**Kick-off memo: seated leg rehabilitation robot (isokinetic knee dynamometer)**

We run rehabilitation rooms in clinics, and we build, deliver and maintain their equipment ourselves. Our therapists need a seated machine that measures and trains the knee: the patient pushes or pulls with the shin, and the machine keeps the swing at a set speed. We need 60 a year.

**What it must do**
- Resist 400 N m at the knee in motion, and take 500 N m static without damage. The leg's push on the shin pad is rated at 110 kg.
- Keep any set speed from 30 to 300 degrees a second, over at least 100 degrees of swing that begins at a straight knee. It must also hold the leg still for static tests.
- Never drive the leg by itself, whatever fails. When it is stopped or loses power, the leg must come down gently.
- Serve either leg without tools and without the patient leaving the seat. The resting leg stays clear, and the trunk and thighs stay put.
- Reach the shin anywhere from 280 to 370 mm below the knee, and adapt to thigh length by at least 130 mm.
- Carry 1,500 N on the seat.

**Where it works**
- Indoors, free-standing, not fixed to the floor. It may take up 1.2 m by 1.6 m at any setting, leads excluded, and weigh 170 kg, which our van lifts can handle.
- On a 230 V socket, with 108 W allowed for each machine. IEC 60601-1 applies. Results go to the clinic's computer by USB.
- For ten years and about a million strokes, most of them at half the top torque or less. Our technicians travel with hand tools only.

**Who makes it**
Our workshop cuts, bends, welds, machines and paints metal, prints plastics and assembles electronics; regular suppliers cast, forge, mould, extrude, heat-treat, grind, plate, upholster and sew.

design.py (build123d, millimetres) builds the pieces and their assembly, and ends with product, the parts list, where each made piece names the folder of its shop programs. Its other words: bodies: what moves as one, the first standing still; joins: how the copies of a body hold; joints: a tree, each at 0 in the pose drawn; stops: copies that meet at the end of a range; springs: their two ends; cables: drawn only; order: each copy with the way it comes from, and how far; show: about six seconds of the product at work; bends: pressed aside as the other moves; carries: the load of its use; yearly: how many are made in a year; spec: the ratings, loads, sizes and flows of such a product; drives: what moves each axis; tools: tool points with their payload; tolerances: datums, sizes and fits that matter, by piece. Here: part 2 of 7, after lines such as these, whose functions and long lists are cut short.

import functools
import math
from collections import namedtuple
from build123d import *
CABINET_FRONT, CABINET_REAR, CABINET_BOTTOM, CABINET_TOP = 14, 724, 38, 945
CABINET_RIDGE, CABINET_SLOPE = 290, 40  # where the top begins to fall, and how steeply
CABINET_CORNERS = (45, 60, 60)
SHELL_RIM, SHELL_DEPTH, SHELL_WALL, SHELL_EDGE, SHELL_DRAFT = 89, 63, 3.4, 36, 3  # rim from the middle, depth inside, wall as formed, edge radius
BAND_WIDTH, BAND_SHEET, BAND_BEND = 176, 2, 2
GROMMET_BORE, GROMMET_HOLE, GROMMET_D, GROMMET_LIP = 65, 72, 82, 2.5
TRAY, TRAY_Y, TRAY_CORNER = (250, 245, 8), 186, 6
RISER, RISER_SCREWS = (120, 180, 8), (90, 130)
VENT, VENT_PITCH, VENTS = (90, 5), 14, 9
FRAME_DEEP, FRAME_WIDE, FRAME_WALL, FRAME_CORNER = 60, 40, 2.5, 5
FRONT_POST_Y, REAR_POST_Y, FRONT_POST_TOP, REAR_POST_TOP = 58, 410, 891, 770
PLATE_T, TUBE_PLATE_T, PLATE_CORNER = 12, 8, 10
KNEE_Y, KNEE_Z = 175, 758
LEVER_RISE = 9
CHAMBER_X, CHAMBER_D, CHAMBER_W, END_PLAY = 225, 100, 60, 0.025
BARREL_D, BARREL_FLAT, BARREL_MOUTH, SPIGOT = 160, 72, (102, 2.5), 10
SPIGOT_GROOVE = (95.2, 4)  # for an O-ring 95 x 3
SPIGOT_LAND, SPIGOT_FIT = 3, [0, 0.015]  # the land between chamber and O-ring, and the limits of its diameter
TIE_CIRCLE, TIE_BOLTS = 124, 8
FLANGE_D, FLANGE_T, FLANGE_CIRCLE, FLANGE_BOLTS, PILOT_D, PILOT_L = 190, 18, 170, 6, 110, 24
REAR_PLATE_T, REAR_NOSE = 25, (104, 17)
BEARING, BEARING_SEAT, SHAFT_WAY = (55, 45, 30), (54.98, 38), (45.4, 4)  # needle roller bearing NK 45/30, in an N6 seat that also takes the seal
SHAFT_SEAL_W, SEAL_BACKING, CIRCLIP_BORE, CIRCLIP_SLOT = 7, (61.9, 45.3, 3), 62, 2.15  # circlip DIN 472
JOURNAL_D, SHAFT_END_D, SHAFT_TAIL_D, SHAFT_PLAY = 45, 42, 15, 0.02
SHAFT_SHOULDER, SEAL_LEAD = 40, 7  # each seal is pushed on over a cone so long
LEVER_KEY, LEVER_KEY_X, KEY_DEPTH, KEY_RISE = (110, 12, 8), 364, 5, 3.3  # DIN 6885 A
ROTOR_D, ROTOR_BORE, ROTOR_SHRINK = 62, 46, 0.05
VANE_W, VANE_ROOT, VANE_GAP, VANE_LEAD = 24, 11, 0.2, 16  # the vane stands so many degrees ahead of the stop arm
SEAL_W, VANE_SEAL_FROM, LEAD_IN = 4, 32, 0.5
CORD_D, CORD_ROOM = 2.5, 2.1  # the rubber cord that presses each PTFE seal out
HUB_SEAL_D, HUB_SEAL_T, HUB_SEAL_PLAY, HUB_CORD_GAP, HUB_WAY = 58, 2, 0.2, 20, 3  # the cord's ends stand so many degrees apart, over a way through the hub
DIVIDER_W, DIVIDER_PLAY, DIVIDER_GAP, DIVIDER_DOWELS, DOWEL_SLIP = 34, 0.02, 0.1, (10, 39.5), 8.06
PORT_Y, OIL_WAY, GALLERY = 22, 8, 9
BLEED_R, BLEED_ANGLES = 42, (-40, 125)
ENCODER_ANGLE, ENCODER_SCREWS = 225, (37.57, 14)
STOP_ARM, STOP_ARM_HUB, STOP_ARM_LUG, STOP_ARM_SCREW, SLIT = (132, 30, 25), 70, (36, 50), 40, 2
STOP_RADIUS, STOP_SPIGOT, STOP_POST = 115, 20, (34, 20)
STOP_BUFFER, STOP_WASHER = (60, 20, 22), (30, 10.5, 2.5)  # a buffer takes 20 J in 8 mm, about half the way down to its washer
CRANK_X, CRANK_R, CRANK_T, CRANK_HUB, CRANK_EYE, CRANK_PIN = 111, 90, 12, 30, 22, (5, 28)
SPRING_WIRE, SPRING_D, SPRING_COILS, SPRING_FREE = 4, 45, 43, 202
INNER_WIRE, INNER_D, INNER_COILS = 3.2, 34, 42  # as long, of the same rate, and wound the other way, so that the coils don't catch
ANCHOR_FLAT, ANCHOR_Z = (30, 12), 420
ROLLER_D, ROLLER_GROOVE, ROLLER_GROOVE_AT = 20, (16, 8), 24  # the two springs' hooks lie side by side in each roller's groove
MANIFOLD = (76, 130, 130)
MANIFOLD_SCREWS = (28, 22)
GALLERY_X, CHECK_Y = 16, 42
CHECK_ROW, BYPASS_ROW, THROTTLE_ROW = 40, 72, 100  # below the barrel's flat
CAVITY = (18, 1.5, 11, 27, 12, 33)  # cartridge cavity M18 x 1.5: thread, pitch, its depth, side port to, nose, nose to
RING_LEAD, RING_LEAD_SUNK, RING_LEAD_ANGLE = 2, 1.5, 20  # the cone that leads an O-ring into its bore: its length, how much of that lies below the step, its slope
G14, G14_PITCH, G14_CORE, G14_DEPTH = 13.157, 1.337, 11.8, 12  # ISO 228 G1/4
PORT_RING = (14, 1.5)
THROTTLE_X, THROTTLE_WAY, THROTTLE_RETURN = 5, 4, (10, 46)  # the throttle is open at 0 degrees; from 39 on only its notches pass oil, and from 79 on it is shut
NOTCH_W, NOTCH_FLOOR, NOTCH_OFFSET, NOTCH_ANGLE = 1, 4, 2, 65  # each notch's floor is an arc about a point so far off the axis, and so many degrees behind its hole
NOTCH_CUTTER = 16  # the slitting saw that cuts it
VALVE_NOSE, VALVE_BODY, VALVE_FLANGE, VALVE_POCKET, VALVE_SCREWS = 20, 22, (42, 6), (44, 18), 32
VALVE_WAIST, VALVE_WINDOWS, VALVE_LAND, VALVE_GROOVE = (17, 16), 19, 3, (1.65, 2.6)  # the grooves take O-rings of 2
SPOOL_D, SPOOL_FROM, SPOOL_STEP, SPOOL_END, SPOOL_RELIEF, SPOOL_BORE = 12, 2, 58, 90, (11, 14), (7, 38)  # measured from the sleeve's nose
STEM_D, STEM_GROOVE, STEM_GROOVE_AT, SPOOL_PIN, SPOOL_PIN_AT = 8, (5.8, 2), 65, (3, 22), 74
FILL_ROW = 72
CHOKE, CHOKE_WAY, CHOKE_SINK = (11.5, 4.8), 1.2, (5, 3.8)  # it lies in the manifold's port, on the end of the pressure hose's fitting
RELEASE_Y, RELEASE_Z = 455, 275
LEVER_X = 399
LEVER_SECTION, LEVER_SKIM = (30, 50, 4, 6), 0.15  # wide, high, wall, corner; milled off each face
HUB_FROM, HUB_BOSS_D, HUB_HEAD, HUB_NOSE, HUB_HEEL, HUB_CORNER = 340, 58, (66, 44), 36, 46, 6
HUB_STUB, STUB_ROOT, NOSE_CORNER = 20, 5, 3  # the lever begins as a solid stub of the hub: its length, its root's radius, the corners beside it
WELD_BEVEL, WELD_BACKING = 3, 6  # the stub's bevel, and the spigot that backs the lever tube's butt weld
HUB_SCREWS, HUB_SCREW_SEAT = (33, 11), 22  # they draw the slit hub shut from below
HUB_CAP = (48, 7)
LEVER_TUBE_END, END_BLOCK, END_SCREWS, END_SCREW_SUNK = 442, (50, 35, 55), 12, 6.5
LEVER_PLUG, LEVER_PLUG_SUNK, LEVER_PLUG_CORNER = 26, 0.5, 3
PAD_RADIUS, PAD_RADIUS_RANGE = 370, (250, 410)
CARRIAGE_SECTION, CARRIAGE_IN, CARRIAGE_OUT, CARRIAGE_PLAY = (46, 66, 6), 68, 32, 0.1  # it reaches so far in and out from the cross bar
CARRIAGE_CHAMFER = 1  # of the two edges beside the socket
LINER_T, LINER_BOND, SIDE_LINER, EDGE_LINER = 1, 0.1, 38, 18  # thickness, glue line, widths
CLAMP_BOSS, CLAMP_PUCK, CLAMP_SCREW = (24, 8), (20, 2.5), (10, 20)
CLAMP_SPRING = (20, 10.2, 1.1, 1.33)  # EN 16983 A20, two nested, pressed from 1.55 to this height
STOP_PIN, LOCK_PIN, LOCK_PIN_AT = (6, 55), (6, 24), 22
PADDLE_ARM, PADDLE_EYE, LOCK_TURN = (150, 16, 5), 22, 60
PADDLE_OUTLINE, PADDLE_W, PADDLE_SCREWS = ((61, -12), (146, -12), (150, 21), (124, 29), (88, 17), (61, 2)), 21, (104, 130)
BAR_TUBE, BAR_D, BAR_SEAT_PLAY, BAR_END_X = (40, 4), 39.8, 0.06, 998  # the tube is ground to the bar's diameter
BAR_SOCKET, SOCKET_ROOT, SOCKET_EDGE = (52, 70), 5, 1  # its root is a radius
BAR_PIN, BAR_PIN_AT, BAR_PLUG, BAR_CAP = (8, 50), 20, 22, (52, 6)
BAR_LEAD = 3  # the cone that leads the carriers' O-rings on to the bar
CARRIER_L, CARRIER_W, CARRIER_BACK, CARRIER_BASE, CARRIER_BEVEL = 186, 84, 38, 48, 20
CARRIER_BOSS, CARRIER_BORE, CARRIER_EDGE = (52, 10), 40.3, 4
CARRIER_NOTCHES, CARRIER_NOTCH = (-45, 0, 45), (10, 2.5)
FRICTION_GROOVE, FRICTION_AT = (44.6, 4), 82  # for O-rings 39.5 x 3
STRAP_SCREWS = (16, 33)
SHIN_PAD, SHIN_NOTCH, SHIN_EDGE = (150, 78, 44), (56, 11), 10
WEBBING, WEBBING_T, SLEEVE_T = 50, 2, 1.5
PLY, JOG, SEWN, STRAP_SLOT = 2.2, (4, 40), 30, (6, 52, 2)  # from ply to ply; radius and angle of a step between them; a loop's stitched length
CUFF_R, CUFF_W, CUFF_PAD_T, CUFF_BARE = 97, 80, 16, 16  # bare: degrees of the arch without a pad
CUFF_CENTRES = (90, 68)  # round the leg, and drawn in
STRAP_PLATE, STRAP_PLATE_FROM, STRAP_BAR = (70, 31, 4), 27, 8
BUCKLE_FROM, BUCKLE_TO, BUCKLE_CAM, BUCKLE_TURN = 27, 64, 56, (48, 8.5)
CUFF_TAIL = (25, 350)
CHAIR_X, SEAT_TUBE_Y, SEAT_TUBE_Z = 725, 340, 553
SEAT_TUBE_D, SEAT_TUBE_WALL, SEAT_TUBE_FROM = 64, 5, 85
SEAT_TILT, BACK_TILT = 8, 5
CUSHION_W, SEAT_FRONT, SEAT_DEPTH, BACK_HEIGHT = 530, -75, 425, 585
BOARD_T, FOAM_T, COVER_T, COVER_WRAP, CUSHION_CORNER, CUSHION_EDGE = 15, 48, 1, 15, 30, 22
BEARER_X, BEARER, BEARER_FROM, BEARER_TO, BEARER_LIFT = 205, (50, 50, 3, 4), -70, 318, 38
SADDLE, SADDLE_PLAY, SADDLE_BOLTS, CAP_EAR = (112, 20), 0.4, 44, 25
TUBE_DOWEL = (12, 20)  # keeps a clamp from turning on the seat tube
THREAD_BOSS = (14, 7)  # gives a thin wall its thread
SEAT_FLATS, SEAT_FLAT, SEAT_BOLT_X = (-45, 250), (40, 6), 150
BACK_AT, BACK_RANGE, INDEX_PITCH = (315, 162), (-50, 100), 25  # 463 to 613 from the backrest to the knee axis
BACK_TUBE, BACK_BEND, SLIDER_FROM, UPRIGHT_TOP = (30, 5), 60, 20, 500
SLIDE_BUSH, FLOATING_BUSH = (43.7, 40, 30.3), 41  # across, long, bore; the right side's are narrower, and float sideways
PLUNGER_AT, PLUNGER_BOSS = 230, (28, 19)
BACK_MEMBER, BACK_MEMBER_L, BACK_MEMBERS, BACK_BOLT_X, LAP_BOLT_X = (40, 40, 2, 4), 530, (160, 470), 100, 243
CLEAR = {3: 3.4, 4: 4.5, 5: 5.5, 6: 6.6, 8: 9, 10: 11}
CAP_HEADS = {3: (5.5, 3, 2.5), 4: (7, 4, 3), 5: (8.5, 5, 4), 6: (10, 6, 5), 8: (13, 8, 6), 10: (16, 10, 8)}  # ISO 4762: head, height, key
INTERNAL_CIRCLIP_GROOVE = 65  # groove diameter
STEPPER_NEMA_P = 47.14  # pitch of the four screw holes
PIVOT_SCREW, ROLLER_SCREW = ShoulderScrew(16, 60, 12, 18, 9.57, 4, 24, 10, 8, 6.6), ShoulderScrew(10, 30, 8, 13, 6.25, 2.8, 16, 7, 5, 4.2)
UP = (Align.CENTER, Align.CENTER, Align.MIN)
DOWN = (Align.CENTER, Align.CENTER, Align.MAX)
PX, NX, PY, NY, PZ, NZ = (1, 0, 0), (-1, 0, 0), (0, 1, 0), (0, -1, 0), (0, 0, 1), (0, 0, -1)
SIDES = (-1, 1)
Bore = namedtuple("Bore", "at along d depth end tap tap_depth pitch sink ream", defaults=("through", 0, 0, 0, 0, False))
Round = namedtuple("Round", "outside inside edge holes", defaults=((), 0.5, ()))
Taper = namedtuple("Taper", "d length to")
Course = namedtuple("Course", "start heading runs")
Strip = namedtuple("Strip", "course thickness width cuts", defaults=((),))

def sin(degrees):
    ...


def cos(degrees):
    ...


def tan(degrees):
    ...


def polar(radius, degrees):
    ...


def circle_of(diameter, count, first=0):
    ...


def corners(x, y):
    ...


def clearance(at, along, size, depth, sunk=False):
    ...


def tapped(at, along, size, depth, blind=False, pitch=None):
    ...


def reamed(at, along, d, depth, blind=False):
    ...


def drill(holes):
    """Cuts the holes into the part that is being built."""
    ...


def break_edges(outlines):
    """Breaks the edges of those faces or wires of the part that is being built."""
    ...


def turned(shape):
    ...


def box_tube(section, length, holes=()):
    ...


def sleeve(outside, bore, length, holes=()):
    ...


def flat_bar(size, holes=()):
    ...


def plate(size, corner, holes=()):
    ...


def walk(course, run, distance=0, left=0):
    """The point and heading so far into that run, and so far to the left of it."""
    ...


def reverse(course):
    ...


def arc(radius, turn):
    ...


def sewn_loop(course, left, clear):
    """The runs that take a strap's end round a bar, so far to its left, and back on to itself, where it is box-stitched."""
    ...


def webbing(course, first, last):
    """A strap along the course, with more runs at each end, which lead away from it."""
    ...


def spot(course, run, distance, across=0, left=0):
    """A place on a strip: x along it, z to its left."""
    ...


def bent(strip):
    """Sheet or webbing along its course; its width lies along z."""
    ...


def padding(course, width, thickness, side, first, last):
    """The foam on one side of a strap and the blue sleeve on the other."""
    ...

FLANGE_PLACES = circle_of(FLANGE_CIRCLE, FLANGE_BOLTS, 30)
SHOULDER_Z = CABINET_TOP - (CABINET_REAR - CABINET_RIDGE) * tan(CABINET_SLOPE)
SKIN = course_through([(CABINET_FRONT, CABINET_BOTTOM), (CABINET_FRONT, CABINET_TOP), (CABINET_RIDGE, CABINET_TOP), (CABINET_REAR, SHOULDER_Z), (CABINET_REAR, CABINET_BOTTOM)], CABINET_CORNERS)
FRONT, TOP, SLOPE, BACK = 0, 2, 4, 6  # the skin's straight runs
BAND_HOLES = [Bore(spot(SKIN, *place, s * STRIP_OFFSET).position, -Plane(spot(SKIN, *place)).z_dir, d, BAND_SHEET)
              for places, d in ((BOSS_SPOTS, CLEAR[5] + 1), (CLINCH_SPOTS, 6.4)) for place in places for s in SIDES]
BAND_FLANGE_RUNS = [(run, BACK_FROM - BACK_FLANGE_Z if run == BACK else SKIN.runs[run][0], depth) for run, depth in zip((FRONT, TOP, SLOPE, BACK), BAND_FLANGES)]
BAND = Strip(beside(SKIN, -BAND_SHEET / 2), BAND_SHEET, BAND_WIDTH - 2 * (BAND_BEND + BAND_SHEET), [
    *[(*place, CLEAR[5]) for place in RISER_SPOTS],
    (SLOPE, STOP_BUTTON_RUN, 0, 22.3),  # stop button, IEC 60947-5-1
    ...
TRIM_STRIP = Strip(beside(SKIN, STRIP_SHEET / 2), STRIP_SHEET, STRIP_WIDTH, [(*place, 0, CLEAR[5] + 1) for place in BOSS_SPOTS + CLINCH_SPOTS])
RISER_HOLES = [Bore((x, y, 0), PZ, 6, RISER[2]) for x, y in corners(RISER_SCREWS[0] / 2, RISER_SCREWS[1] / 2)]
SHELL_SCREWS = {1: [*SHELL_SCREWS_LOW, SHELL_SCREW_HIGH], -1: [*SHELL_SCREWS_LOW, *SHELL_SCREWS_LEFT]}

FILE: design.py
SHELL_HOLES = {side: [Bore((side * y, z, SHELL_DEPTH + SHELL_WALL), NZ, 7, SHELL_WALL + 1) for y, z in places] for side, places in SHELL_SCREWS.items()}
SHELL_HOLES[1].append(Bore((RELEASE_Y, RELEASE_Z, SHELL_DEPTH + SHELL_WALL), NZ, 19, SHELL_WALL + 1))
SHELL_WINDOWS = [(KNEE_Y, KNEE_Z), (SEAT_TUBE_Y, SEAT_TUBE_Z)]


def shell_form(side, inset, below=0):
    """The side of the cabinet as a solid, which runs on past the trimmed lower edge; the rim lies on z = 0."""
    (start, _), (end, _) = walk(SKIN, FRONT, -150), walk(SKIN, BACK, SKIN.runs[BACK][0] + 150)
    points = [start, (CABINET_FRONT, CABINET_TOP), (CABINET_RIDGE, CABINET_TOP), (CABINET_REAR, SHOULDER_Z), end]
    radii = (CABINET_CORNERS[0], *CABINET_CORNERS, CABINET_CORNERS[0])
    with BuildPart() as form:
        with BuildSketch(Plane.XY.offset(-below)) as outline:
            Polygon(*[(side * y, z) for y, z in points[::-side]], align=None)
            for (y, z), radius in zip(points, radii):
                fillet(outline.vertices().sort_by_distance((side * y, z, 0))[0], radius)
            if inset:
                offset(amount=below * tan(SHELL_DRAFT) - inset)
        extrude(amount=below + SHELL_DEPTH + SHELL_WALL - inset, taper=SHELL_DRAFT)
        fillet(form.faces().sort_by(Axis.Z)[-1].edges(), SHELL_EDGE - inset)
    return form.part


def side_shell(side):
    with BuildPart() as shell:
        add(shell_form(side, 0))
        add(shell_form(side, SHELL_WALL, 1), mode=Mode.SUBTRACT)
        split(bisect_by=Plane(origin=(0, CABINET_BOTTOM, 0), z_dir=PY))
        drill(SHELL_HOLES[side])
        if side > 0:
            drill(Bore((y, z, SHELL_DEPTH - 1), PZ, GROMMET_HOLE, SHELL_WALL + 2) for y, z in SHELL_WINDOWS)
    return shell.part


def make_inner_shell():
    return side_shell(1)


def make_outer_shell():
    return side_shell(-1)


def skin_strip(strip):
    """A strip over the cabinet, with its sides and its two lower ends broken."""
    with BuildPart() as piece:
        add(bent(strip))
        break_edges([*piece.faces().filter_by(Axis.Z), *piece.faces().group_by(Axis.Y)[0]])
    return piece.part


def band_flange(length, depth):
    """It grows out of the band's full thickness."""
    section = Course((BAND.width / 2 - BAND_SHEET, 0), 0, [(BAND_SHEET, 0), arc(BAND_BEND + BAND_SHEET / 2, -90), (depth - BAND_BEND - BAND_SHEET, 0)])
    with BuildPart() as flange:
        add(bent(Strip(section, BAND_SHEET, length)))
        break_edges(flange.faces().group_by(Axis.Y)[0])
    return flange.part


def make_centre_band():
    """A channel along its straight runs, and a plain strip round its corners."""
    with BuildPart() as band:
        add(skin_strip(BAND))
        vents = [wire for face in band.faces().filter_by(Axis.X) for wire in face.inner_wires() if wire.length > 2 * VENT[0]]
        break_edges(vents)
        for run, length, depth in BAND_FLANGE_RUNS:
            with Locations(*[spot(BAND.course, run, length / 2) * Rot(0, 0, 90 * s) * Rot(90, 0, 0) for s in SIDES]):
                add(band_flange(length, depth))
        drill(BAND_HOLES)
    return band.part


def make_trim_strip():
    return skin_strip(TRIM_STRIP)


def make_top_tray():
    return plate(TRAY, TRAY_CORNER)


def make_tray_riser():
    return plate(RISER, TRAY_CORNER, RISER_HOLES)


# ======== Rotary vane unit: z runs along the shaft toward the lever

# Both bearings run in the circuit's oil, inboard of the shaft seals; the rotor's faces locate the shaft.
# A ring in each face of the hub shuts the way from chamber to chamber past the bearings. Oil gets under it between its cord's ends, and presses it
# on the end plate and on the groove's outer wall; the way through the hub gives both grooves one pressure, so that the rotor floats.
BARREL_L = CHAMBER_W + 2 * SPIGOT
BARREL_FROM = CHAMBER_X - BARREL_L / 2
END_PLATE_L = SPIGOT + FLANGE_T + PILOT_L
UNIT_REAR, UNIT_NOSE = (CHAMBER_X + s * (CHAMBER_W / 2 + END_PLATE_L) for s in SIDES)
SHAFT_FROM, SHAFT_TO = CRANK_X, LEVER_X + HUB_HEAD[1] / 2
ROTOR_W, DIVIDER_H = CHAMBER_W - 2 * END_PLAY, CHAMBER_W - DIVIDER_PLAY
TIE_PLACES = circle_of(TIE_CIRCLE, TIE_BOLTS)
DOWEL_PLACES = [(s * DIVIDER_DOWELS[0], -DIVIDER_DOWELS[1]) for s in SIDES]
ENCODER_PLACES = [tuple((Rot(0, 0, ENCODER_ANGLE) * Pos(ENCODER_SCREWS[0], s * ENCODER_SCREWS[1])).position)[:2] for s in SIDES]
# Each spigot's land is ground to a transition fit in the barrel and keeps its edge sharp, so that no oil runs round vane and divider
# along the chamber's corner or through the O-ring's groove. The barrel's mouth leads it in, and the tie bolts draw it home.
SPIGOT_ROWS = [(CHAMBER_D, SPIGOT_LAND, "sharp"), (*SPIGOT_GROOVE, "groove"), (CHAMBER_D, SPIGOT - SPIGOT_LAND - SPIGOT_GROOVE[1])]
BACKING_AT = SHAFT_WAY[1] + BEARING_SEAT[1]
END_PLATE_BORE = [SHAFT_WAY, BEARING_SEAT, (CIRCLIP_BORE, SEAL_BACKING[2]), (INTERNAL_CIRCLIP_GROOVE, CIRCLIP_SLOT, "groove"), (CIRCLIP_BORE, END_PLATE_L - BACKING_AT - SEAL_BACKING[2] - CIRCLIP_SLOT)]
FRONT_PLATE = Round([*SPIGOT_ROWS, (FLANGE_D, FLANGE_T), (PILOT_D - 0.1, PILOT_L)], END_PLATE_BORE, holes=[
    *[tapped((x, y, SPIGOT), PZ, 10, FLANGE_T) for x, y in TIE_PLACES + FLANGE_PLACES],
    *[reamed((x, y, 0), PZ, 8, SPIGOT + 1, blind=True) for x, y in DOWEL_PLACES]])
REAR_PLATE = Round([REAR_NOSE, (BARREL_D, REAR_PLATE_T), *SPIGOT_ROWS[::-1]], END_PLATE_BORE[::-1], holes=[
    *[clearance((x, y, REAR_NOSE[1]), PZ, 10, REAR_PLATE_T) for x, y in TIE_PLACES],
    *[reamed((x, y, END_PLATE_L), NZ, DOWEL_SLIP, SPIGOT + 1, blind=True) for x, y in DOWEL_PLACES],
    *[tapped((x, y, 0), PZ, 3, 7, blind=True) for x, y in ENCODER_PLACES],
    *[tapped((*polar(BLEED_R, angle), 0), PZ, 8, 10, blind=True, pitch=1) for angle in BLEED_ANGLES],
    *[Bore((*polar(BLEED_R, angle), 0), PZ, 5, END_PLATE_L) for angle in BLEED_ANGLES]])
BARREL = Round([(BARREL_D, BARREL_L)], [Taper(*BARREL_MOUTH, CHAMBER_D), (CHAMBER_D, BARREL_L - 2 * BARREL_MOUTH[1]), Taper(CHAMBER_D, *BARREL_MOUTH[::-1])], 1, [
    *[clearance((x, y, BARREL_L), NZ, 10, BARREL_L) for x, y in TIE_PLACES],
    *[Bore((s * PORT_Y, -BARREL_FLAT, BARREL_L / 2), PY, OIL_WAY, 31) for s in SIDES],
    *[tapped((y, -BARREL_FLAT, BARREL_L / 2 + x), PY, 8, 13, blind=True) for x, y in corners(*MANIFOLD_SCREWS)]])
JOURNAL, ROTOR_SEAT, HUB_SEAT = JOURNAL_D - SHAFT_PLAY, ROTOR_BORE + ROTOR_SHRINK, SHAFT_END_D - SHAFT_PLAY
SHAFT = Round([(SHAFT_TAIL_D - SHAFT_PLAY, UNIT_REAR - SHAFT_FROM), Taper(SHAFT_SHOULDER, SEAL_LEAD, JOURNAL), (JOURNAL, END_PLATE_L - SEAL_LEAD), Taper(JOURNAL, 2, ROTOR_SEAT), (ROTOR_SEAT, CHAMBER_W - 4),
               Taper(ROTOR_SEAT, 2, JOURNAL), (JOURNAL, END_PLATE_L - SEAL_LEAD), Taper(JOURNAL, SEAL_LEAD, HUB_SEAT), (HUB_SEAT, SHAFT_TO - UNIT_NOSE)], holes=[
    tapped((0, 0, SHAFT_TO - SHAFT_FROM), NZ, 10, 20, blind=True),
    Bore((0, SHAFT_TAIL_D / 2, CRANK_X + CRANK_T / 2 - SHAFT_FROM), NY, CRANK_PIN[0], SHAFT_TAIL_D)])
BACKING = Round([SEAL_BACKING[::2]], [SEAL_BACKING[1:]], 0.3)
POST = Round([(STOP_SPIGOT, PLATE_T), STOP_POST, STOP_BUFFER[1:]], holes=[tapped((0, 0, PLATE_T + STOP_POST[1] + STOP_BUFFER[2]), NZ, 10, 16, blind=True)])
DIVIDER_HOLES = [reamed((x, y, DIVIDER_H), NZ, DOWEL_SLIP, DIVIDER_H) for x, y in DOWEL_PLACES]
VANE_TIP = CHAMBER_D / 2 - VANE_GAP
SEAL_TIP = CHAMBER_D / 2 - 0.05
SEAL_GROOVE = SEAL_W + CORD_ROOM
HUB_GROOVE, HUB_GROOVE_R = HUB_SEAL_T + CORD_ROOM, (HUB_SEAL_D - SEAL_W) / 2
HUB_SEAL = Round([(HUB_SEAL_D, HUB_SEAL_T)], [(HUB_SEAL_D - 2 * SEAL_W + HUB_SEAL_PLAY, HUB_SEAL_T)], 0)
ROTOR_HOLES = [Bore((HUB_GROOVE_R, 0, z), along, HUB_WAY, ROTOR_W / 2) for z, along in ((0, PZ), (ROTOR_W, NZ))]
DIVIDER_FACES = ((-ROTOR_D / 2, -1), (-SEAL_TIP, 1))  # where each of its seals bears, and the way into the divider
DIVIDER_SEAL_YS, DIVIDER_CORD_YS, DIVIDER_FLOORS = ([y + inward * depth for y, inward in DIVIDER_FACES] for depth in (SEAL_W / 2, SEAL_W + CORD_ROOM / 2, SEAL_GROOVE))
STOP_ARM_HOLES = [clearance((-STOP_ARM_LUG[0] / 2, -STOP_ARM_SCREW, STOP_ARM[2] / 2), PX, 10, (STOP_ARM_LUG[0] - SLIT) / 2)._replace(end="point"),
                  tapped((-SLIT / 2, -STOP_ARM_SCREW, STOP_ARM[2] / 2), PX, 10, (STOP_ARM_LUG[0] + SLIT) / 2)]
CRANK_HOLES = [reamed((0, 0, CRANK_T), NZ, SHAFT_TAIL_D, CRANK_T), tapped((CRANK_R, 0, 0), PZ, ROLLER_SCREW.m, CRANK_T), Bore((0, CRANK_HUB / 2, CRANK_T / 2), NY, CRANK_PIN[0], CRANK_HUB)]
ANCHOR_FLAT_SIZE = (REAR_POST_Y - FRONT_POST_Y - FRAME_DEEP, *ANCHOR_FLAT)
ANCHOR_FLAT_Y = (FRONT_POST_Y + REAR_POST_Y) / 2
ANCHOR_FLAT_HOLES = [tapped((KNEE_Y - ANCHOR_FLAT_Y, 0, ANCHOR_FLAT[1]), NZ, ROLLER_SCREW.m, ANCHOR_FLAT[1])]
ROLLER_L = ROLLER_SCREW.length - 0.2
ROLLER = Round([(ROLLER_D, ROLLER_GROOVE_AT - ROLLER_GROOVE[1] / 2), (*ROLLER_GROOVE, "groove"), (ROLLER_D, ROLLER_L - ROLLER_GROOVE_AT - ROLLER_GROOVE[1] / 2)],
               holes=[reamed((0, 0, ROLLER_L), NZ, ROLLER_SCREW.d + 0.05, ROLLER_L)])
SPRING_X = CRANK_X - ROLLER_GROOVE_AT
SPRING_ENDS = [Vector(SPRING_X, KNEE_Y, ANCHOR_Z), Vector(SPRING_X, KNEE_Y + CRANK_R * cos(LEVER_RISE), KNEE_Z - CRANK_R * sin(LEVER_RISE))]
SPRING_FITTED = (SPRING_ENDS[1] - SPRING_ENDS[0]).length - ROLLER_D


def make_front_plate():
    return turned(FRONT_PLATE)


def make_rear_plate():
    return turned(REAR_PLATE)


def make_barrel():
    with BuildPart() as barrel:
        add(turned(BARREL))
        split(bisect_by=Plane(origin=(0, -BARREL_FLAT, 0), z_dir=PY))  # the manifold's seat
    return barrel.part


def make_vane_shaft():
    with BuildPart() as shaft:
        add(turned(SHAFT))
        with BuildSketch(Plane(origin=(SHAFT_END_D / 2 - KEY_DEPTH, 0, LEVER_KEY_X - SHAFT_FROM), x_dir=PZ, z_dir=PX)):
            SlotOverall(*LEVER_KEY[:2])
        extrude(amount=KEY_DEPTH, mode=Mode.SUBTRACT)
    return shaft.part


def rotor_outline():
    with BuildSketch() as outline:
        Circle(ROTOR_D / 2)
        Rectangle(CHAMBER_D, VANE_W, align=(Align.MIN, Align.CENTER))
        Circle(VANE_TIP, mode=Mode.INTERSECT)
        fillet(outline.vertices().sort_by_distance((ROTOR_D / 2, 0, 0))[:2], VANE_ROOT)
    return outline.sketch


def make_vane_rotor():
    """Shrunk on the shaft, since a mill can't reach a vane in the middle of it"""
    with BuildPart() as rotor:
        extrude(rotor_outline(), amount=ROTOR_W)
        Cylinder(ROTOR_BORE / 2, ROTOR_W, align=UP, mode=Mode.SUBTRACT)
        chamfer([wire.edge() for face in rotor.faces().filter_by(Axis.Z) for wire in face.inner_wires()], LEAD_IN)
        with Locations((SEAL_TIP, 0, 0)):  # the seal's groove over the tip and along both faces
            Box(2 * SEAL_GROOVE, SEAL_W, ROTOR_W, align=UP, mode=Mode.SUBTRACT)
        with BuildSketch(Plane.XY, Plane.XY.offset(ROTOR_W)):
            SlotCenterPoint((VANE_TIP, 0), (VANE_SEAL_FROM, 0), SEAL_W)
        extrude(amount=SEAL_GROOVE, both=True, mode=Mode.SUBTRACT)
        with BuildSketch(Plane.XY, Plane.XY.offset(ROTOR_W)):  # the hub seals' grooves
            Circle(HUB_SEAL_D / 2)
            Circle(HUB_SEAL_D / 2 - SEAL_W, mode=Mode.SUBTRACT)
        extrude(amount=HUB_GROOVE, both=True, mode=Mode.SUBTRACT)
        drill(ROTOR_HOLES)
    return rotor.part


def make_hub_seal():
    return turned(HUB_SEAL)


def make_vane_seal():
    with BuildPart() as seal:
        with BuildSketch():
            Rectangle(SEAL_TIP - VANE_SEAL_FROM, CHAMBER_W, align=(Align.MIN, Align.CENTER))
            Rectangle(SEAL_TIP - VANE_SEAL_FROM - SEAL_W, ROTOR_W - 2 * SEAL_W, align=(Align.MIN, Align.CENTER), mode=Mode.SUBTRACT)
            with Locations(*[(SEAL_TIP - VANE_SEAL_FROM - SEAL_W - 0.5, s * (ROTOR_W / 2 - SEAL_W - 0.5)) for s in SIDES]):
                Circle(0.8, mode=Mode.SUBTRACT)  # corner reliefs
        extrude(amount=SEAL_W)
    return seal.part


def divider_outline():
    with BuildSketch() as outline:
        Circle(CHAMBER_D / 2 - DIVIDER_GAP)
        Circle(ROTOR_D / 2 + VANE_GAP, mode=Mode.SUBTRACT)
        Rectangle(DIVIDER_W, CHAMBER_D, align=(Align.CENTER, Align.MAX), mode=Mode.INTERSECT)
    return outline.sketch


def make_divider():
    with BuildPart() as divider:
        extrude(divider_outline(), amount=DIVIDER_H)
        with Locations(*[(0, y, 0) for y, _ in DIVIDER_FACES]):
            Box(SEAL_W, 2 * SEAL_GROOVE, DIVIDER_H, align=UP, mode=Mode.SUBTRACT)
        drill(DIVIDER_HOLES)
    return divider.part


def make_divider_seal():
    return flat_bar((SEAL_W, SEAL_W, CHAMBER_W))


def make_seal_backing():
    return turned(BACKING)


def keyed_bore(length):
    """The room for the shaft's end, with its lead-in and its keyway toward +x."""
    with BuildPart() as room:
        Cylinder(SHAFT_END_D / 2, length, align=UP)
        Cone(SHAFT_END_D / 2 + LEAD_IN, SHAFT_END_D / 2, LEAD_IN, align=UP)
        Box(SHAFT_END_D / 2 + KEY_RISE, LEVER_KEY[1], length, align=(Align.MIN, Align.CENTER, Align.MIN))
    return room.part


def stop_arm_outline():
    with BuildSketch() as outline:
        Circle(STOP_ARM_HUB / 2)
        Rectangle(*STOP_ARM[:2], align=(Align.MAX, Align.CENTER))
        fillet(outline.vertices().sort_by_distance((-STOP_ARM_HUB / 2, 0, 0))[:2], 10)
        Rectangle(*STOP_ARM_LUG, align=(Align.CENTER, Align.MAX))
        fillet(outline.vertices().group_by(Axis.X)[0] + outline.vertices().group_by(Axis.Y)[0], 2)
    return outline.sketch


def make_stop_arm():
    """Keyed and clamped on the shaft, opposite the lever."""
    with BuildPart() as arm:
        extrude(stop_arm_outline(), amount=STOP_ARM[2])
        add(keyed_bore(STOP_ARM[2]), mode=Mode.SUBTRACT)
        Box(SLIT, STOP_ARM_LUG[1], STOP_ARM[2], align=(Align.CENTER, Align.MAX, Align.MIN), mode=Mode.SUBTRACT)
        drill(STOP_ARM_HOLES)
    return arm.part


def make_stop_post():
    return turned(POST)


def crank_outline():
    with BuildSketch() as outline:
        Circle(CRANK_HUB / 2)
        SlotCenterPoint((CRANK_R / 2, 0), (CRANK_R, 0), CRANK_EYE)
        fillet(outline.vertices().filter_by_position(Axis.X, 1, CRANK_HUB / 2 - 1), 20)
    return outline.sketch


def make_spring_crank():
    with BuildPart() as crank:
        extrude(crank_outline(), amount=CRANK_T)
        drill(CRANK_HOLES)
    return crank.part


def make_spring_anchor():
    return flat_bar(ANCHOR_FLAT_SIZE, ANCHOR_FLAT_HOLES)


def make_spring_roller():
    return turned(ROLLER)


def make_balance_spring():
    """Drawn from roller to roller, without its hooks"""
    return sleeve(SPRING_D, SPRING_D - 2 * SPRING_WIRE, SPRING_FITTED)


def make_inner_spring():
    """Lies inside the balance spring, and is drawn likewise"""
    return sleeve(INNER_D, INNER_D - 2 * INNER_WIRE, SPRING_FITTED)


# ======== Manifold: chambers A and B feed a bridge of four check valves; its high side P (+x) reaches its low side T (-x)
# through the throttle, the relief valve, the bypass or the release valve. The origin lies on the barrel's flat.

HALF_X, HALF_Y, MANIFOLD_H = MANIFOLD[0] / 2, MANIFOLD[1] / 2, MANIFOLD[2]
CHECK_PLACES = [((a * HALF_X, b * CHECK_Y, -CHECK_ROW), (a, 0, 0)) for a in SIDES for b in SIDES]
RELIEF_PLACE, BYPASS_PLACE = ((-HALF_X, 0, -CHECK_ROW), NX), ((-HALF_X, 0, -BYPASS_ROW), NX)
MAGNET_PLACE, FILL_PLACE = (((-HALF_X, CHECK_Y, -row), NX) for row in (THROTTLE_ROW, FILL_ROW))  # behind the outer shell, which comes off by four screws
SENSOR_PLACES = [((0, s * HALF_Y, -CHECK_ROW), (0, s, 0)) for s in SIDES]
HOSE_PLACES = [((s * GALLERY_X, 0, -MANIFOLD_H), NZ) for s in SIDES]
COMPENSATOR_PLACE, PROBE_PLACE = ((-GALLERY_X, CHECK_Y, -MANIFOLD_H), NZ), ((-GALLERY_X, -CHECK_Y, -MANIFOLD_H), NZ)
GALLERY_PLACES = [((s * GALLERY_X, HALF_Y, -CHECK_ROW), PY) for s in SIDES]
MOTOR_HOLES = corners(STEPPER_NEMA_P / 2, STEPPER_NEMA_P / 2)  # NEMA 23 face
MOTOR_POST_PLACES = [(THROTTLE_X + x, -HALF_Y, z - THROTTLE_ROW) for x, z in MOTOR_HOLES]
THROTTLE_MOUTH, POCKET_FLOOR = (THROTTLE_X, -HALF_Y, -THROTTLE_ROW), VALVE_POCKET[1] - HALF_Y
VALVE_SEAT = VALVE_WINDOWS - POCKET_FLOOR
VALVE_L = VALVE_SEAT + VALVE_FLANGE[1]
VALVE_SCREW_PLACES = circle_of(VALVE_SCREWS, 3, 30)
# The spool's pin swings between two of the sleeve's screws, where the throttle finds its zero.
THROTTLE_RANGE = 120 - 2 * math.degrees(math.asin((CAP_HEADS[4][0] + SPOOL_PIN[0]) / VALVE_SCREWS))
SPOOL_PIN_ANGLE = 90 + THROTTLE_RANGE / 2


def seal_bore(at, along, d, depth):
    return [reamed(at, along, d, depth, blind=True), Bore(at, along, d - 0.2, depth + 0.6, "point")]


def cavity(place, reach):
    at, along = place[0], tuple(-v for v in place[1])
    thread, pitch, threaded, side_port, nose, seat = CAVITY
    return [Bore(at, along, thread - pitch, side_port, "flat", thread, threaded, pitch), *seal_bore(at, along, nose, seat), Bore(at, along, OIL_WAY, reach, "point")]


def port(place, reach, way=OIL_WAY):
    at, along = place[0], tuple(-v for v in place[1])
    return [Bore(at, along, G14_CORE, G14_DEPTH + 4, "flat", G14, G14_DEPTH + 1.5, G14_PITCH), Bore(at, along, way, reach, "point")]


BODY_BORE_TO = HALF_Y + 5
# the bores that an O-ring is pushed into, each with the depth at which its lead-in ends
RING_BORES = [*[Bore(at, tuple(-v for v in out), CAVITY[4], CAVITY[3] + RING_LEAD_SUNK) for at, out in (*CHECK_PLACES, RELIEF_PLACE, BYPASS_PLACE)],
              *[Bore(THROTTLE_MOUTH, PY, d, step + RING_LEAD_SUNK) for d, step in ((VALVE_BODY, VALVE_POCKET[1]), (VALVE_NOSE, BODY_BORE_TO + 1))]]
VALVE_TAPS = [tapped((THROTTLE_X + x, POCKET_FLOOR, z - THROTTLE_ROW), PY, 4, 8, blind=True) for x, z in VALVE_SCREW_PLACES]
MANIFOLD_HOLES = [
    *[clearance((x, y, 0), NZ, 8, MANIFOLD_H) for x, y in corners(*MANIFOLD_SCREWS)],
    *[hole for s in SIDES for hole in (Bore((0, s * PORT_Y, 0), NZ, *PORT_RING, "flat"), Bore((0, s * PORT_Y, 0), NZ, OIL_WAY, CHECK_ROW + 5, "point"))],
    *[hole for place in SENSOR_PLACES for hole in port(place, HALF_Y - PORT_Y + 5)],
    *[Bore(at, NY, GALLERY, HALF_Y + CHECK_Y - 4, "point", 10, 10, 1) for at, _ in GALLERY_PLACES],
    *[hole for place in CHECK_PLACES for hole in cavity(place, HALF_X - 1)],
    *[hole for place in (RELIEF_PLACE, BYPASS_PLACE) for hole in cavity(place, HALF_X + GALLERY_X + 5)],
    *[hole for place in (*HOSE_PLACES, COMPENSATOR_PLACE) for hole in port(place, MANIFOLD_H - CHECK_ROW - 1)],
    *port(MAGNET_PLACE, HALF_X + THROTTLE_X + 2), *port(FILL_PLACE, HALF_X - GALLERY_X + 2),
    Bore(THROTTLE_MOUTH, PY, *VALVE_POCKET, "flat"), *seal_bore(THROTTLE_MOUTH, PY, VALVE_BODY, BODY_BORE_TO), *seal_bore(THROTTLE_MOUTH, PY, VALVE_NOSE, HALF_Y + VALVE_WINDOWS + 1),
    Bore(THROTTLE_MOUTH, PY, THROTTLE_RETURN[0], HALF_Y + THROTTLE_RETURN[1], "point"), *VALVE_TAPS,
    *[tapped(at, PY, 5, 13, blind=True) for at in MOTOR_POST_PLACES],
    tapped(PROBE_PLACE[0], PZ, 6, 10, blind=True)]
# P surrounds the sleeve's waist and enters by two opposed windows, so that the spool bears no side load; the oil leaves along the spool's bore,
# and a relief, drained into that bore, keeps the pressure off the stem's O-ring.
NOSE_LAND, BODY_LAND, SPOOL_LAND = VALVE_NOSE - 0.04, VALVE_BODY - 0.04, SPOOL_D - 0.03
WAIST_FROM = VALVE_WINDOWS - VALVE_WAIST[1] / 2 - 1
VALVE_RINGS = [(VALVE_NOSE, VALVE_LAND), (VALVE_BODY, WAIST_FROM + VALVE_WAIST[1] + VALVE_LAND)]  # the bore that each O-ring seals, and where its groove begins
NOSE_GROOVE, BODY_GROOVE = ((bore - 2 * VALVE_GROOVE[0], VALVE_GROOVE[1], "groove") for bore, _ in VALVE_RINGS)

VALVE_SLEEVE = Round([(NOSE_LAND, VALVE_LAND), NOSE_GROOVE, (NOSE_LAND, WAIST_FROM - VALVE_LAND - VALVE_GROOVE[1]), (*VALVE_WAIST, "groove"), (BODY_LAND, VALVE_LAND), BODY_GROOVE,
                      (BODY_LAND, VALVE_SEAT - VALVE_RINGS[1][1] - VALVE_GROOVE[1]), VALVE_FLANGE], holes=[
    Bore((0, 0, 0), PZ, SPOOL_D, SPOOL_STEP, "flat", sink=SPOOL_D + 1), Bore((0, 0, 0), PZ, STEM_D + 2, SPOOL_STEP, "point"), Bore((0, 0, VALVE_L), NZ, STEM_D + 0.2, VALVE_L - SPOOL_STEP),
    Bore((VALVE_WAIST[0] / 2, 0, VALVE_WINDOWS), NX, THROTTLE_WAY, VALVE_WAIST[0]), *[clearance((x, y, VALVE_L), NZ, 4, VALVE_FLANGE[1]) for x, y in VALVE_SCREW_PLACES]])
CHOKE_DISC = Round([CHOKE], holes=[Bore((0, 0, 0), PZ, *CHOKE_SINK, "flat"), Bore((0, 0, 0), PZ, CHOKE_WAY, CHOKE[1])])
STEM_FROM, RELIEF_FROM = SPOOL_STEP - SPOOL_FROM, 2 * (VALVE_WINDOWS - SPOOL_FROM) - 2
SPOOL = Round([(SPOOL_LAND, RELIEF_FROM), (*SPOOL_RELIEF, "groove"), (SPOOL_LAND, STEM_FROM - RELIEF_FROM - SPOOL_RELIEF[1]), (STEM_D, STEM_GROOVE_AT - SPOOL_STEP - STEM_GROOVE[1] / 2),
               (*STEM_GROOVE, "groove"), (STEM_D, SPOOL_END - STEM_GROOVE_AT - STEM_GROOVE[1] / 2)], holes=[
    Bore((0, 0, 0), PZ, *SPOOL_BORE, "point"), Bore((SPOOL_D / 2, 0, VALVE_WINDOWS - SPOOL_FROM), NX, THROTTLE_WAY, SPOOL_D), Bore((0, SPOOL_RELIEF[0] / 2, RELIEF_FROM + 4), NY, 2, SPOOL_RELIEF[0]),
    reamed((*polar(STEM_D / 2, SPOOL_PIN_ANGLE), SPOOL_PIN_AT - SPOOL_FROM), (*polar(-1, SPOOL_PIN_ANGLE), 0), SPOOL_PIN[0] - 0.02, STEM_D)])


def make_manifold():
    with BuildPart() as manifold:
        Box(*MANIFOLD, align=DOWN)
        drill(MANIFOLD_HOLES)
        for bore in RING_BORES:
            with Locations(Plane(origin=bore.at, z_dir=bore.along).offset(bore.depth)):
                Cone(bore.d / 2 + RING_LEAD * tan(RING_LEAD_ANGLE), bore.d / 2, RING_LEAD, align=DOWN, mode=Mode.SUBTRACT)
    return manifold.part


def make_throttle_sleeve():
    return turned(VALVE_SLEEVE)


def make_choke():
    """Keeps the leg from dropping when the release valve is opened wide."""
    return turned(CHOKE_DISC)


def notch_path():
    """The middle of the cutter, from the cross hole to where the notch runs out."""
    with BuildLine() as path:
        CenterArc(polar(NOTCH_OFFSET, NOTCH_ANGLE), NOTCH_FLOOR + NOTCH_CUTTER / 2, 0, NOTCH_ANGLE)
    return path.edges()[0]


def make_throttle_spool():
    """A metering notch trails from each end of its cross hole. The slowest stroke, 30 degrees a second at 400 N m, needs 0.26 mm2: 12 degrees from shut."""
    with BuildPart() as spool:
        add(turned(SPOOL))
        with BuildSketch(Plane.XY.offset(VALVE_WINDOWS - SPOOL_FROM)):
            with PolarLocations(0, 2):
                SlotArc(notch_path(), NOTCH_CUTTER)
        extrude(amount=NOTCH_W / 2, both=True, mode=Mode.SUBTRACT)
    return spool.part


# ======== Lever

STOP_ARM_X = HUB_FROM - STOP_ARM[2]
HUB_L, LEVER_TUBE_FROM = SHAFT_TO - HUB_FROM, HUB_NOSE + HUB_STUB
NOSE_FACE = Plane(origin=(HUB_NOSE, 0, LEVER_X - HUB_FROM), x_dir=PZ, z_dir=PX)
HUB_SCREW_PLACES = [(-HUB_SCREWS[0], LEVER_X - HUB_FROM + s * HUB_SCREWS[1]) for s in SIDES]
HUB_HOLES = [hole for x, z in HUB_SCREW_PLACES for hole in (
    Bore((x, HUB_HEAD[0] / 2, z), NY, 17, HUB_HEAD[0] / 2 - HUB_SCREW_SEAT, "flat"), clearance((x, HUB_HEAD[0] / 2, z), NY, 10, (HUB_HEAD[0] - SLIT) / 2)._replace(end="point"),
    tapped((x, SLIT / 2, z), NY, 10, (HUB_HEAD[0] + SLIT) / 2))]
HUB_COVER = Round([HUB_CAP], edge=1, holes=[clearance((0, 0, HUB_CAP[1]), NZ, 10, HUB_CAP[1], sunk=True)])
LEVER_FACES = [side - 2 * LEVER_SKIM for side in LEVER_SECTION[:2]]
CARRIAGE_L = CARRIAGE_IN + CARRIAGE_OUT
# The liners are bonded round a mandrel as large as the lever and its play, so that the glue lines take up the scatter of bore and strip.
LINED_BORE = [side + CARRIAGE_PLAY for side in LEVER_FACES]
CARRIAGE_BORE = (*[side + 2 * (LINER_T + LINER_BOND) for side in LINED_BORE], LEVER_SECTION[3])
# The paddle locks against its pin, with the springs pressed: its screw is set there, and kept by the nut.
CLAMP_SPRINGS_FROM = LEVER_FACES[1] / 2 + CLAMP_PUCK[1]
UPPER_PUCK = CLAMP_SPRINGS_FROM + CLAMP_SPRING[2] + CLAMP_SPRING[3]
PADDLE_LIFT = CARRIAGE_SECTION[1] / 2 + CLAMP_BOSS[1] + 1
LOCK_PIN_Y = -(PADDLE_ARM[1] + LOCK_PIN[0]) / 2
INNER_STOP = PAD_RADIUS_RANGE[0] - CARRIAGE_IN - STOP_PIN[0] / 2
PLUG_PIN = LEVER_TUBE_END - LEVER_PLUG_SUNK - LEVER_PLUG / 2
LEVER_TUBE_HOLES = [Bore((0, -LEVER_SECTION[1] / 2, INNER_STOP - LEVER_TUBE_FROM), PY, STOP_PIN[0], LEVER_SECTION[1]), Bore((LEVER_SECTION[0] / 2, 0, PLUG_PIN - LEVER_TUBE_FROM), NX, 6, LEVER_SECTION[0])]
LEVER_PLUG_SIZE = (*[side - 2 * LEVER_SECTION[2] - 0.4 for side in LEVER_SECTION[:2]], LEVER_PLUG)
LEVER_PLUG_HOLES = [Bore((LEVER_PLUG_SIZE[0] / 2, 0, LEVER_PLUG / 2), NX, 6, LEVER_PLUG_SIZE[0]), *[tapped((0, s * END_SCREWS, LEVER_PLUG), NZ, 6, 14, blind=True) for s in SIDES]]
END_BLOCK_HOLES = [hole for s in SIDES for hole in (Bore((0, s * END_SCREWS, END_BLOCK[0]), NZ, 11, END_SCREW_SUNK, "flat"), clearance((0, s * END_SCREWS, END_BLOCK[0]), NZ, 6, END_BLOCK[0]))]
# The bar is bonded in the carriage's socket; the pin lies deep in it, along the lever, where the bar is not bent.
BAR_SEAT = Bore((CARRIAGE_SECTION[0] / 2 + BAR_SOCKET[1], 0, CARRIAGE_IN), NX, BAR_D + BAR_SEAT_PLAY, BAR_SOCKET[1], "flat", sink=BAR_D + BAR_SEAT_PLAY + 2 * SOCKET_EDGE)
CARRIAGE_HOLES = [Bore((0, CARRIAGE_SECTION[1] / 2, CARRIAGE_IN), NY, CLAMP_PUCK[0] + 0.5, 8), reamed((LOCK_PIN_Y, CARRIAGE_SECTION[1] / 2, CARRIAGE_IN + LOCK_PIN_AT), NY, LOCK_PIN[0] - 0.02, 9),
                  Bore((CARRIAGE_SECTION[0] / 2 + BAR_PIN_AT, 0, CARRIAGE_IN + BAR_SOCKET[0] / 2), NZ, BAR_PIN[0], BAR_SOCKET[0])]
CLAMP_SEAT = Round([CLAMP_BOSS], holes=[tapped((0, 0, CLAMP_BOSS[1]), NZ, CLAMP_SCREW[0], CLAMP_BOSS[1])])
PUCK = Round([CLAMP_PUCK], edge=0.3)
PADDLE_TAP = tapped((0, 0, 0), PZ, CLAMP_SCREW[0], PADDLE_ARM[2])
SOCKET_FROM = LEVER_X + CARRIAGE_SECTION[0] / 2
BAR_FROM = SOCKET_FROM + 2
BAR_BORE = BAR_TUBE[0] - 2 * BAR_TUBE[1]
CROSS_BAR_HOLES = [Bore((0, BAR_TUBE[0] / 2, SOCKET_FROM + BAR_PIN_AT - BAR_FROM), NY, BAR_PIN[0], BAR_TUBE[0])]
BAR_L = BAR_END_X - BAR_FROM
CROSS_BAR = Round([(BAR_D, BAR_L - BAR_LEAD), Taper(BAR_D, BAR_LEAD, BAR_D - 2 * BAR_LEAD * tan(RING_LEAD_ANGLE))], [(BAR_BORE, BAR_L)], 0, CROSS_BAR_HOLES)
PLUG = Round([(BAR_BORE - 0.3, BAR_PLUG)], holes=[tapped((0, 0, BAR_PLUG), NZ, 8, BAR_PLUG)])
BAR_COVER = Round([BAR_CAP], edge=1.5, holes=[clearance((0, 0, BAR_CAP[1]), NZ, 8, BAR_CAP[1], sunk=True)])


def hub_head_outline():
    with BuildSketch() as outline:
        with Locations(((HUB_NOSE - HUB_HEEL) / 2, 0)):
            Rectangle(HUB_NOSE + HUB_HEEL, HUB_HEAD[0])
        fillet(outline.vertices().group_by(Axis.X)[0], HUB_CORNER)
        fillet(outline.vertices().group_by(Axis.X)[-1], NOSE_CORNER)
    return outline.sketch


def make_lever_hub():
    """Keyed and clamped on the shaft. The lever leaves along +x: its tube is butt welded to the stub by TIG, through the whole wall into the spigot, and the seam is dressed flush."""
    with BuildPart() as hub:
        Cylinder(HUB_BOSS_D / 2, HUB_L, align=UP)
        extrude(Pos(0, 0, HUB_L) * hub_head_outline(), amount=-HUB_HEAD[1])
        with BuildSketch(NOSE_FACE):
            RectangleRounded(*LEVER_FACES, LEVER_SECTION[3])
        extrude(amount=HUB_STUB)
        fillet(hub.faces().filter_by(Axis.X).sort_by(Axis.X)[-2].inner_wires()[0].edges(), STUB_ROOT)
        chamfer(hub.faces().sort_by(Axis.X)[-1].edges(), WELD_BEVEL)
        with BuildSketch(NOSE_FACE.offset(HUB_STUB)):
            RectangleRounded(*LEVER_PLUG_SIZE[:2], LEVER_PLUG_CORNER)
        extrude(amount=WELD_BACKING)
        add(keyed_bore(HUB_L), mode=Mode.SUBTRACT)
        Box(HUB_HEEL, SLIT, HUB_L, align=(Align.MAX, Align.CENTER, Align.MIN), mode=Mode.SUBTRACT)
        drill(HUB_HOLES)
    return hub.part


def make_hub_cap():
    return turned(HUB_COVER)


def make_lever_tube():
    with BuildPart() as tube:
        add(box_tube(LEVER_SECTION, LEVER_TUBE_END - LEVER_TUBE_FROM, LEVER_TUBE_HOLES))
        Box(*LEVER_FACES, LEVER_TUBE_END, align=UP, mode=Mode.INTERSECT)
    return tube.part


def make_lever_plug():
    return plate(LEVER_PLUG_SIZE, LEVER_PLUG_CORNER, LEVER_PLUG_HOLES)


def make_end_block():
    with BuildPart() as block:
        with BuildSketch():
            RectangleRounded(*END_BLOCK[1:], 3)
        extrude(amount=END_BLOCK[0])
        chamfer(block.faces().sort_by(Axis.Z)[-1].edges(), 1.5)
        drill(END_BLOCK_HOLES)
    return block.part


def make_carriage():
    """One piece with the cross bar's socket, which bears the leg's push both ways at every stroke."""
    wide, high, corner = CARRIAGE_SECTION
    with BuildPart() as carriage:
        with BuildSketch() as outline:
            Rectangle(wide, high)
            fillet(outline.vertices().group_by(Axis.X)[0], corner)
            chamfer(outline.vertices().group_by(Axis.X)[-1], CARRIAGE_CHAMFER)
            RectangleRounded(*CARRIAGE_BORE, mode=Mode.SUBTRACT)
        extrude(amount=CARRIAGE_L)
        with BuildSketch(Plane.YZ.offset(wide / 2)):
            with Locations((0, CARRIAGE_IN)):
                Circle(BAR_SOCKET[0] / 2)
        extrude(amount=BAR_SOCKET[1])
        fillet(carriage.edges().filter_by(GeomType.CIRCLE).filter_by_position(Axis.X, wide / 2 - 0.1, wide / 2 + 0.1), SOCKET_ROOT)
        chamfer(carriage.edges().sort_by(Axis.X)[-1], SOCKET_EDGE)
        drill([BAR_SEAT, *CARRIAGE_HOLES])
    return carriage.part


def make_clamp_boss():
    return turned(CLAMP_SEAT)


def make_clamp_puck():
    """One lies on each side of the clamp's springs."""
    return turned(PUCK)


def make_cross_bar():
    return turned(CROSS_BAR)


def make_bar_plug():
    return turned(PLUG)


def make_bar_cap():
    return turned(BAR_COVER)


def make_paddle_arm():
    length, width, t = PADDLE_ARM
    with BuildPart() as arm:
        with BuildSketch() as outline:
            Circle(PADDLE_EYE / 2)
            with Locations((length / 2 - width / 2, 0)):
                SlotOverall(length, width)
            fillet(outline.vertices().filter_by_position(Axis.X, 1, PADDLE_EYE / 2 - 1), 10)
        extrude(amount=t)
        drill([PADDLE_TAP, *[Bore((x, 0, 0), PZ, 4, t) for x in PADDLE_SCREWS]])
    return arm.part


def make_paddle():
    """Sits astride its arm."""
    with BuildPart() as paddle:
        with BuildSketch(Plane.XZ) as outline:
            Polygon(*PADDLE_OUTLINE, align=None)
            for corner, radius in zip(PADDLE_OUTLINE, (3, 3, 6, 30, 60, 6)):
                fillet(outline.vertices().sort_by_distance((*corner, 0))[0], radius)
        extrude(amount=PADDLE_W / 2, both=True)
        fillet([edge for face in paddle.faces().filter_by(Axis.Y) for edge in face.edges()], 1.2)
        with BuildSketch():
            with Locations((PADDLE_ARM[0] / 2 - PADDLE_ARM[1] / 2, 0)):
                SlotOverall(PADDLE_ARM[0] + 0.6, PADDLE_ARM[1] + 0.6)
        extrude(amount=PADDLE_OUTLINE[0][1], mode=Mode.SUBTRACT)
        drill(Bore((x, 0, 0), PZ, 2.8, 13, "flat") for x in PADDLE_SCREWS)
    return paddle.part


# ======== Shin pads: x runs along the cross bar, z points at the shin

STRAP_LOOP = STRAP_PLATE[2] + WEBBING_T
STRAP_X = CARRIER_L / 2 + STRAP_LOOP - WEBBING_T / 2
STRAP_BAR_FROM = STRAP_PLATE_FROM + STRAP_PLATE[1] - STRAP_BAR
CUFF_LAP = WEBBING_T + SLEEVE_T + 0.2  # the free end lies so far outside the cuff
CARRIER_HOLES = [Bore((a * CARRIER_L / 2, y, STRAP_SCREWS[1]), (-a, 0, 0), 3.9, 25, "point") for a, y in corners(1, STRAP_SCREWS[0])]


def cuff_course(centre):
    """From the strap plate's bar round the calf into the buckle."""
    return Course((-STRAP_X, STRAP_BAR_FROM), 90, [(centre - STRAP_BAR_FROM, 0), arc(CUFF_R, -180), (centre - BUCKLE_TURN[0], 0)])


def cuff_strap(centre, beyond):
    """Its free end comes round the cam and is laid back over the cuff's crown, and beyond it."""
    course, (turn_at, turn) = cuff_course(centre), BUCKLE_TURN
    free_end = [arc(turn, 180), (centre + CUFF_LAP - 2 * turn - turn_at, 0), arc(CUFF_R + 2 * turn, 90), *beyond]
    return webbing(course, sewn_loop(reverse(course), STRAP_LOOP, STRAP_BAR), free_end)


DRAWN_IN = 3 * (CUFF_CENTRES[0] - CUFF_CENTRES[1])  # both straps are cut to one length
CUFF_STRAPS = [cuff_strap(CUFF_CENTRES[0], [(15, 0)]), cuff_strap(CUFF_CENTRES[1], [(3, 0), (12 + DRAWN_IN, math.degrees((12 + DRAWN_IN) / (CUFF_R + CUFF_LAP)))])]
CUFF_PAD, CUFF_SLEEVE = padding(cuff_course(0), CUFF_W, CUFF_PAD_T, -1, (1, CUFF_R * math.radians(CUFF_BARE)), (1, CUFF_R * math.radians(180 - CUFF_BARE)))
TAIL_STRIP = Strip(Course((0, 0), 0, [(30, 0), arc(6, 90 + LEVER_RISE), (CUFF_TAIL[1], 0)]), WEBBING_T, CUFF_TAIL[0])


def carrier_section():
    half, back, bevel = CARRIER_W / 2, CARRIER_BACK, CARRIER_BEVEL
    with BuildSketch(Plane.YZ) as section:
        Polygon((-half, CARRIER_BASE), (-half, bevel - back), (bevel - half, -back), (half - bevel, -back), (half, bevel - back), (half, CARRIER_BASE), align=None)
        fillet(section.vertices(), 6)
    return section.sketch


def make_pad_carrier():
    with BuildPart() as carrier:
        extrude(carrier_section(), amount=CARRIER_L / 2, both=True)
        fillet([edge for face in carrier.faces().filter_by(Axis.X) for edge in face.edges()], CARRIER_EDGE)
        with BuildSketch(Plane.YZ.offset(CARRIER_L / 2)):
            Circle(CARRIER_BOSS[0] / 2)
        extrude(amount=CARRIER_BOSS[1])
        drill([Bore((-CARRIER_L, 0, 0), PX, CARRIER_BORE, 2 * CARRIER_L), *CARRIER_HOLES])
        drill(Bore((s * FRICTION_AT - FRICTION_GROOVE[1] / 2, 0, 0), PX, *FRICTION_GROOVE) for s in SIDES)
        drill(Bore((x, -CARRIER_W, -CARRIER_BACK - CARRIER_NOTCH[0] + CARRIER_NOTCH[1]), PY, 2 * CARRIER_NOTCH[0], 2 * CARRIER_W) for x in CARRIER_NOTCHES)
    return carrier.part


def make_shin_pad():
    length, width, height = SHIN_PAD
    with BuildPart() as pad:
        with BuildSketch(Plane.XZ) as outline:
            Polygon((-length / 2, 0), (length / 2, 0), (length / 2 - 3, height), (SHIN_NOTCH[0] / 2, height), (0, height - SHIN_NOTCH[1]), (-SHIN_NOTCH[0] / 2, height), (3 - length / 2, height), align=None)
            fillet(outline.vertices().group_by(Axis.Y)[-1].sort_by(Axis.X)[::3], 2 * SHIN_EDGE)
            fillet([outline.vertices().sort_by_distance((x, y, 0))[0] for x, y in ((-SHIN_NOTCH[0] / 2, height), (0, height - SHIN_NOTCH[1]), (SHIN_NOTCH[0] / 2, height))], 3 * SHIN_EDGE)
        extrude(amount=width / 2, both=True)
        fillet([edge for face in pad.faces().filter_by(Axis.Y) for edge in face.edges() if edge.center().Z > 1], SHIN_EDGE)
    return pad.part


def make_right_cuff_strap():
    return bent(CUFF_STRAPS[0])


def make_left_cuff_strap():
    return bent(CUFF_STRAPS[1])


def make_cuff_pad():
    return bent(CUFF_PAD)


def make_cuff_sleeve():
    return bent(CUFF_SLEEVE)


def make_cuff_tail():
    return bent(TAIL_STRIP)


def make_strap_plate():
    """Its screws lie on y = 0; the strap is sewn round the bar beyond its slot."""
    with BuildPart() as piece:
        with BuildSketch():
            with Locations((0, STRAP_PLATE_FROM + STRAP_PLATE[1] / 2 - STRAP_SCREWS[1])):
                RectangleRounded(*STRAP_PLATE[:2], 6)
            with Locations((0, STRAP_BAR_FROM - STRAP_SLOT[0] / 2 - STRAP_SCREWS[1])):
                RectangleRounded(*STRAP_SLOT, rotation=90, mode=Mode.SUBTRACT)
        extrude(amount=STRAP_PLATE[2])
        drill(clearance((s * STRAP_SCREWS[0], 0, 0), PZ, 5, STRAP_PLATE[2]) for s in SIDES)
    return piece.part


# ======== Seat and backrest: about the seat tube, y runs back along the seat

SLIDER_Z = BEARER_LIFT + BEARER[1] / 2
SEAT_BOARD_Z = BEARER_LIFT + BEARER[1]
SEAT_MIDDLE = SEAT_FRONT + SEAT_DEPTH / 2
GLIDE_AT = SLIDER_FROM + SLIDE_BUSH[1] / 2
MOUTH_AT = BEARER_TO - SLIDE_BUSH[1] / 2
STOP_SLOT = (GLIDE_AT + BACK_RANGE[0] - BEARER_FROM, GLIDE_AT + BACK_RANGE[1] - BEARER_FROM)
# for the bush screw, the index plunger, and a drift that drives the stop pin out
BEARER_HOLES = [Bore((0, -BEARER[1] / 2, y - BEARER_FROM), PY, d, BEARER[2]) for y, d in ((MOUTH_AT, CLEAR[6]), (PLUNGER_AT, 17), (GLIDE_AT + BACK_RANGE[1], 7.5))]
WALL_BOSS = Round([THREAD_BOSS], holes=[tapped((0, 0, THREAD_BOSS[1]), NZ, 6, THREAD_BOSS[1])])
DOWEL_SEAT = TUBE_DOWEL[0] - 0.03
SADDLE_TAPS = [tapped((s * SADDLE_BOLTS, 1, SADDLE[1] / 2), PY, 10, BEARER_LIFT - 1) for s in SIDES]
SADDLE_CAP_HOLES = [clearance((s * SADDLE_BOLTS, -1, SADDLE[1] / 2), NY, 10, CAP_EAR) for s in SIDES] + [reamed((0, -SADDLE_BOLTS, SADDLE[1] / 2), PY, DOWEL_SEAT, SADDLE_BOLTS - SEAT_TUBE_D / 2 + 1)]
SEAT_FLAT_SIZE = (2 * BEARER_X - BEARER[0], *SEAT_FLAT)
SEAT_FLAT_HOLES = [clearance((s * SEAT_BOLT_X, 0, SEAT_FLAT[1]), NZ, 8, SEAT_FLAT[1]) for s in SIDES]
PLUNGER_SEAT = Round([PLUNGER_BOSS], holes=[tapped((0, 0, PLUNGER_BOSS[1]), NZ, 16, PLUNGER_BOSS[1], pitch=1.5)])
CUSHION_T = BOARD_T + FOAM_T + COVER_T
UPRIGHT_Y = CUSHION_T + BACK_MEMBER[0] + BACK_TUBE[0] / 2
UPRIGHT_ENDS = [(BACK_AT[0] + UPRIGHT_Y * cos(BACK_TILT) + up * sin(BACK_TILT), BACK_AT[1] - UPRIGHT_Y * sin(BACK_TILT) + up * cos(BACK_TILT)) for up in (0, UPRIGHT_TOP)]
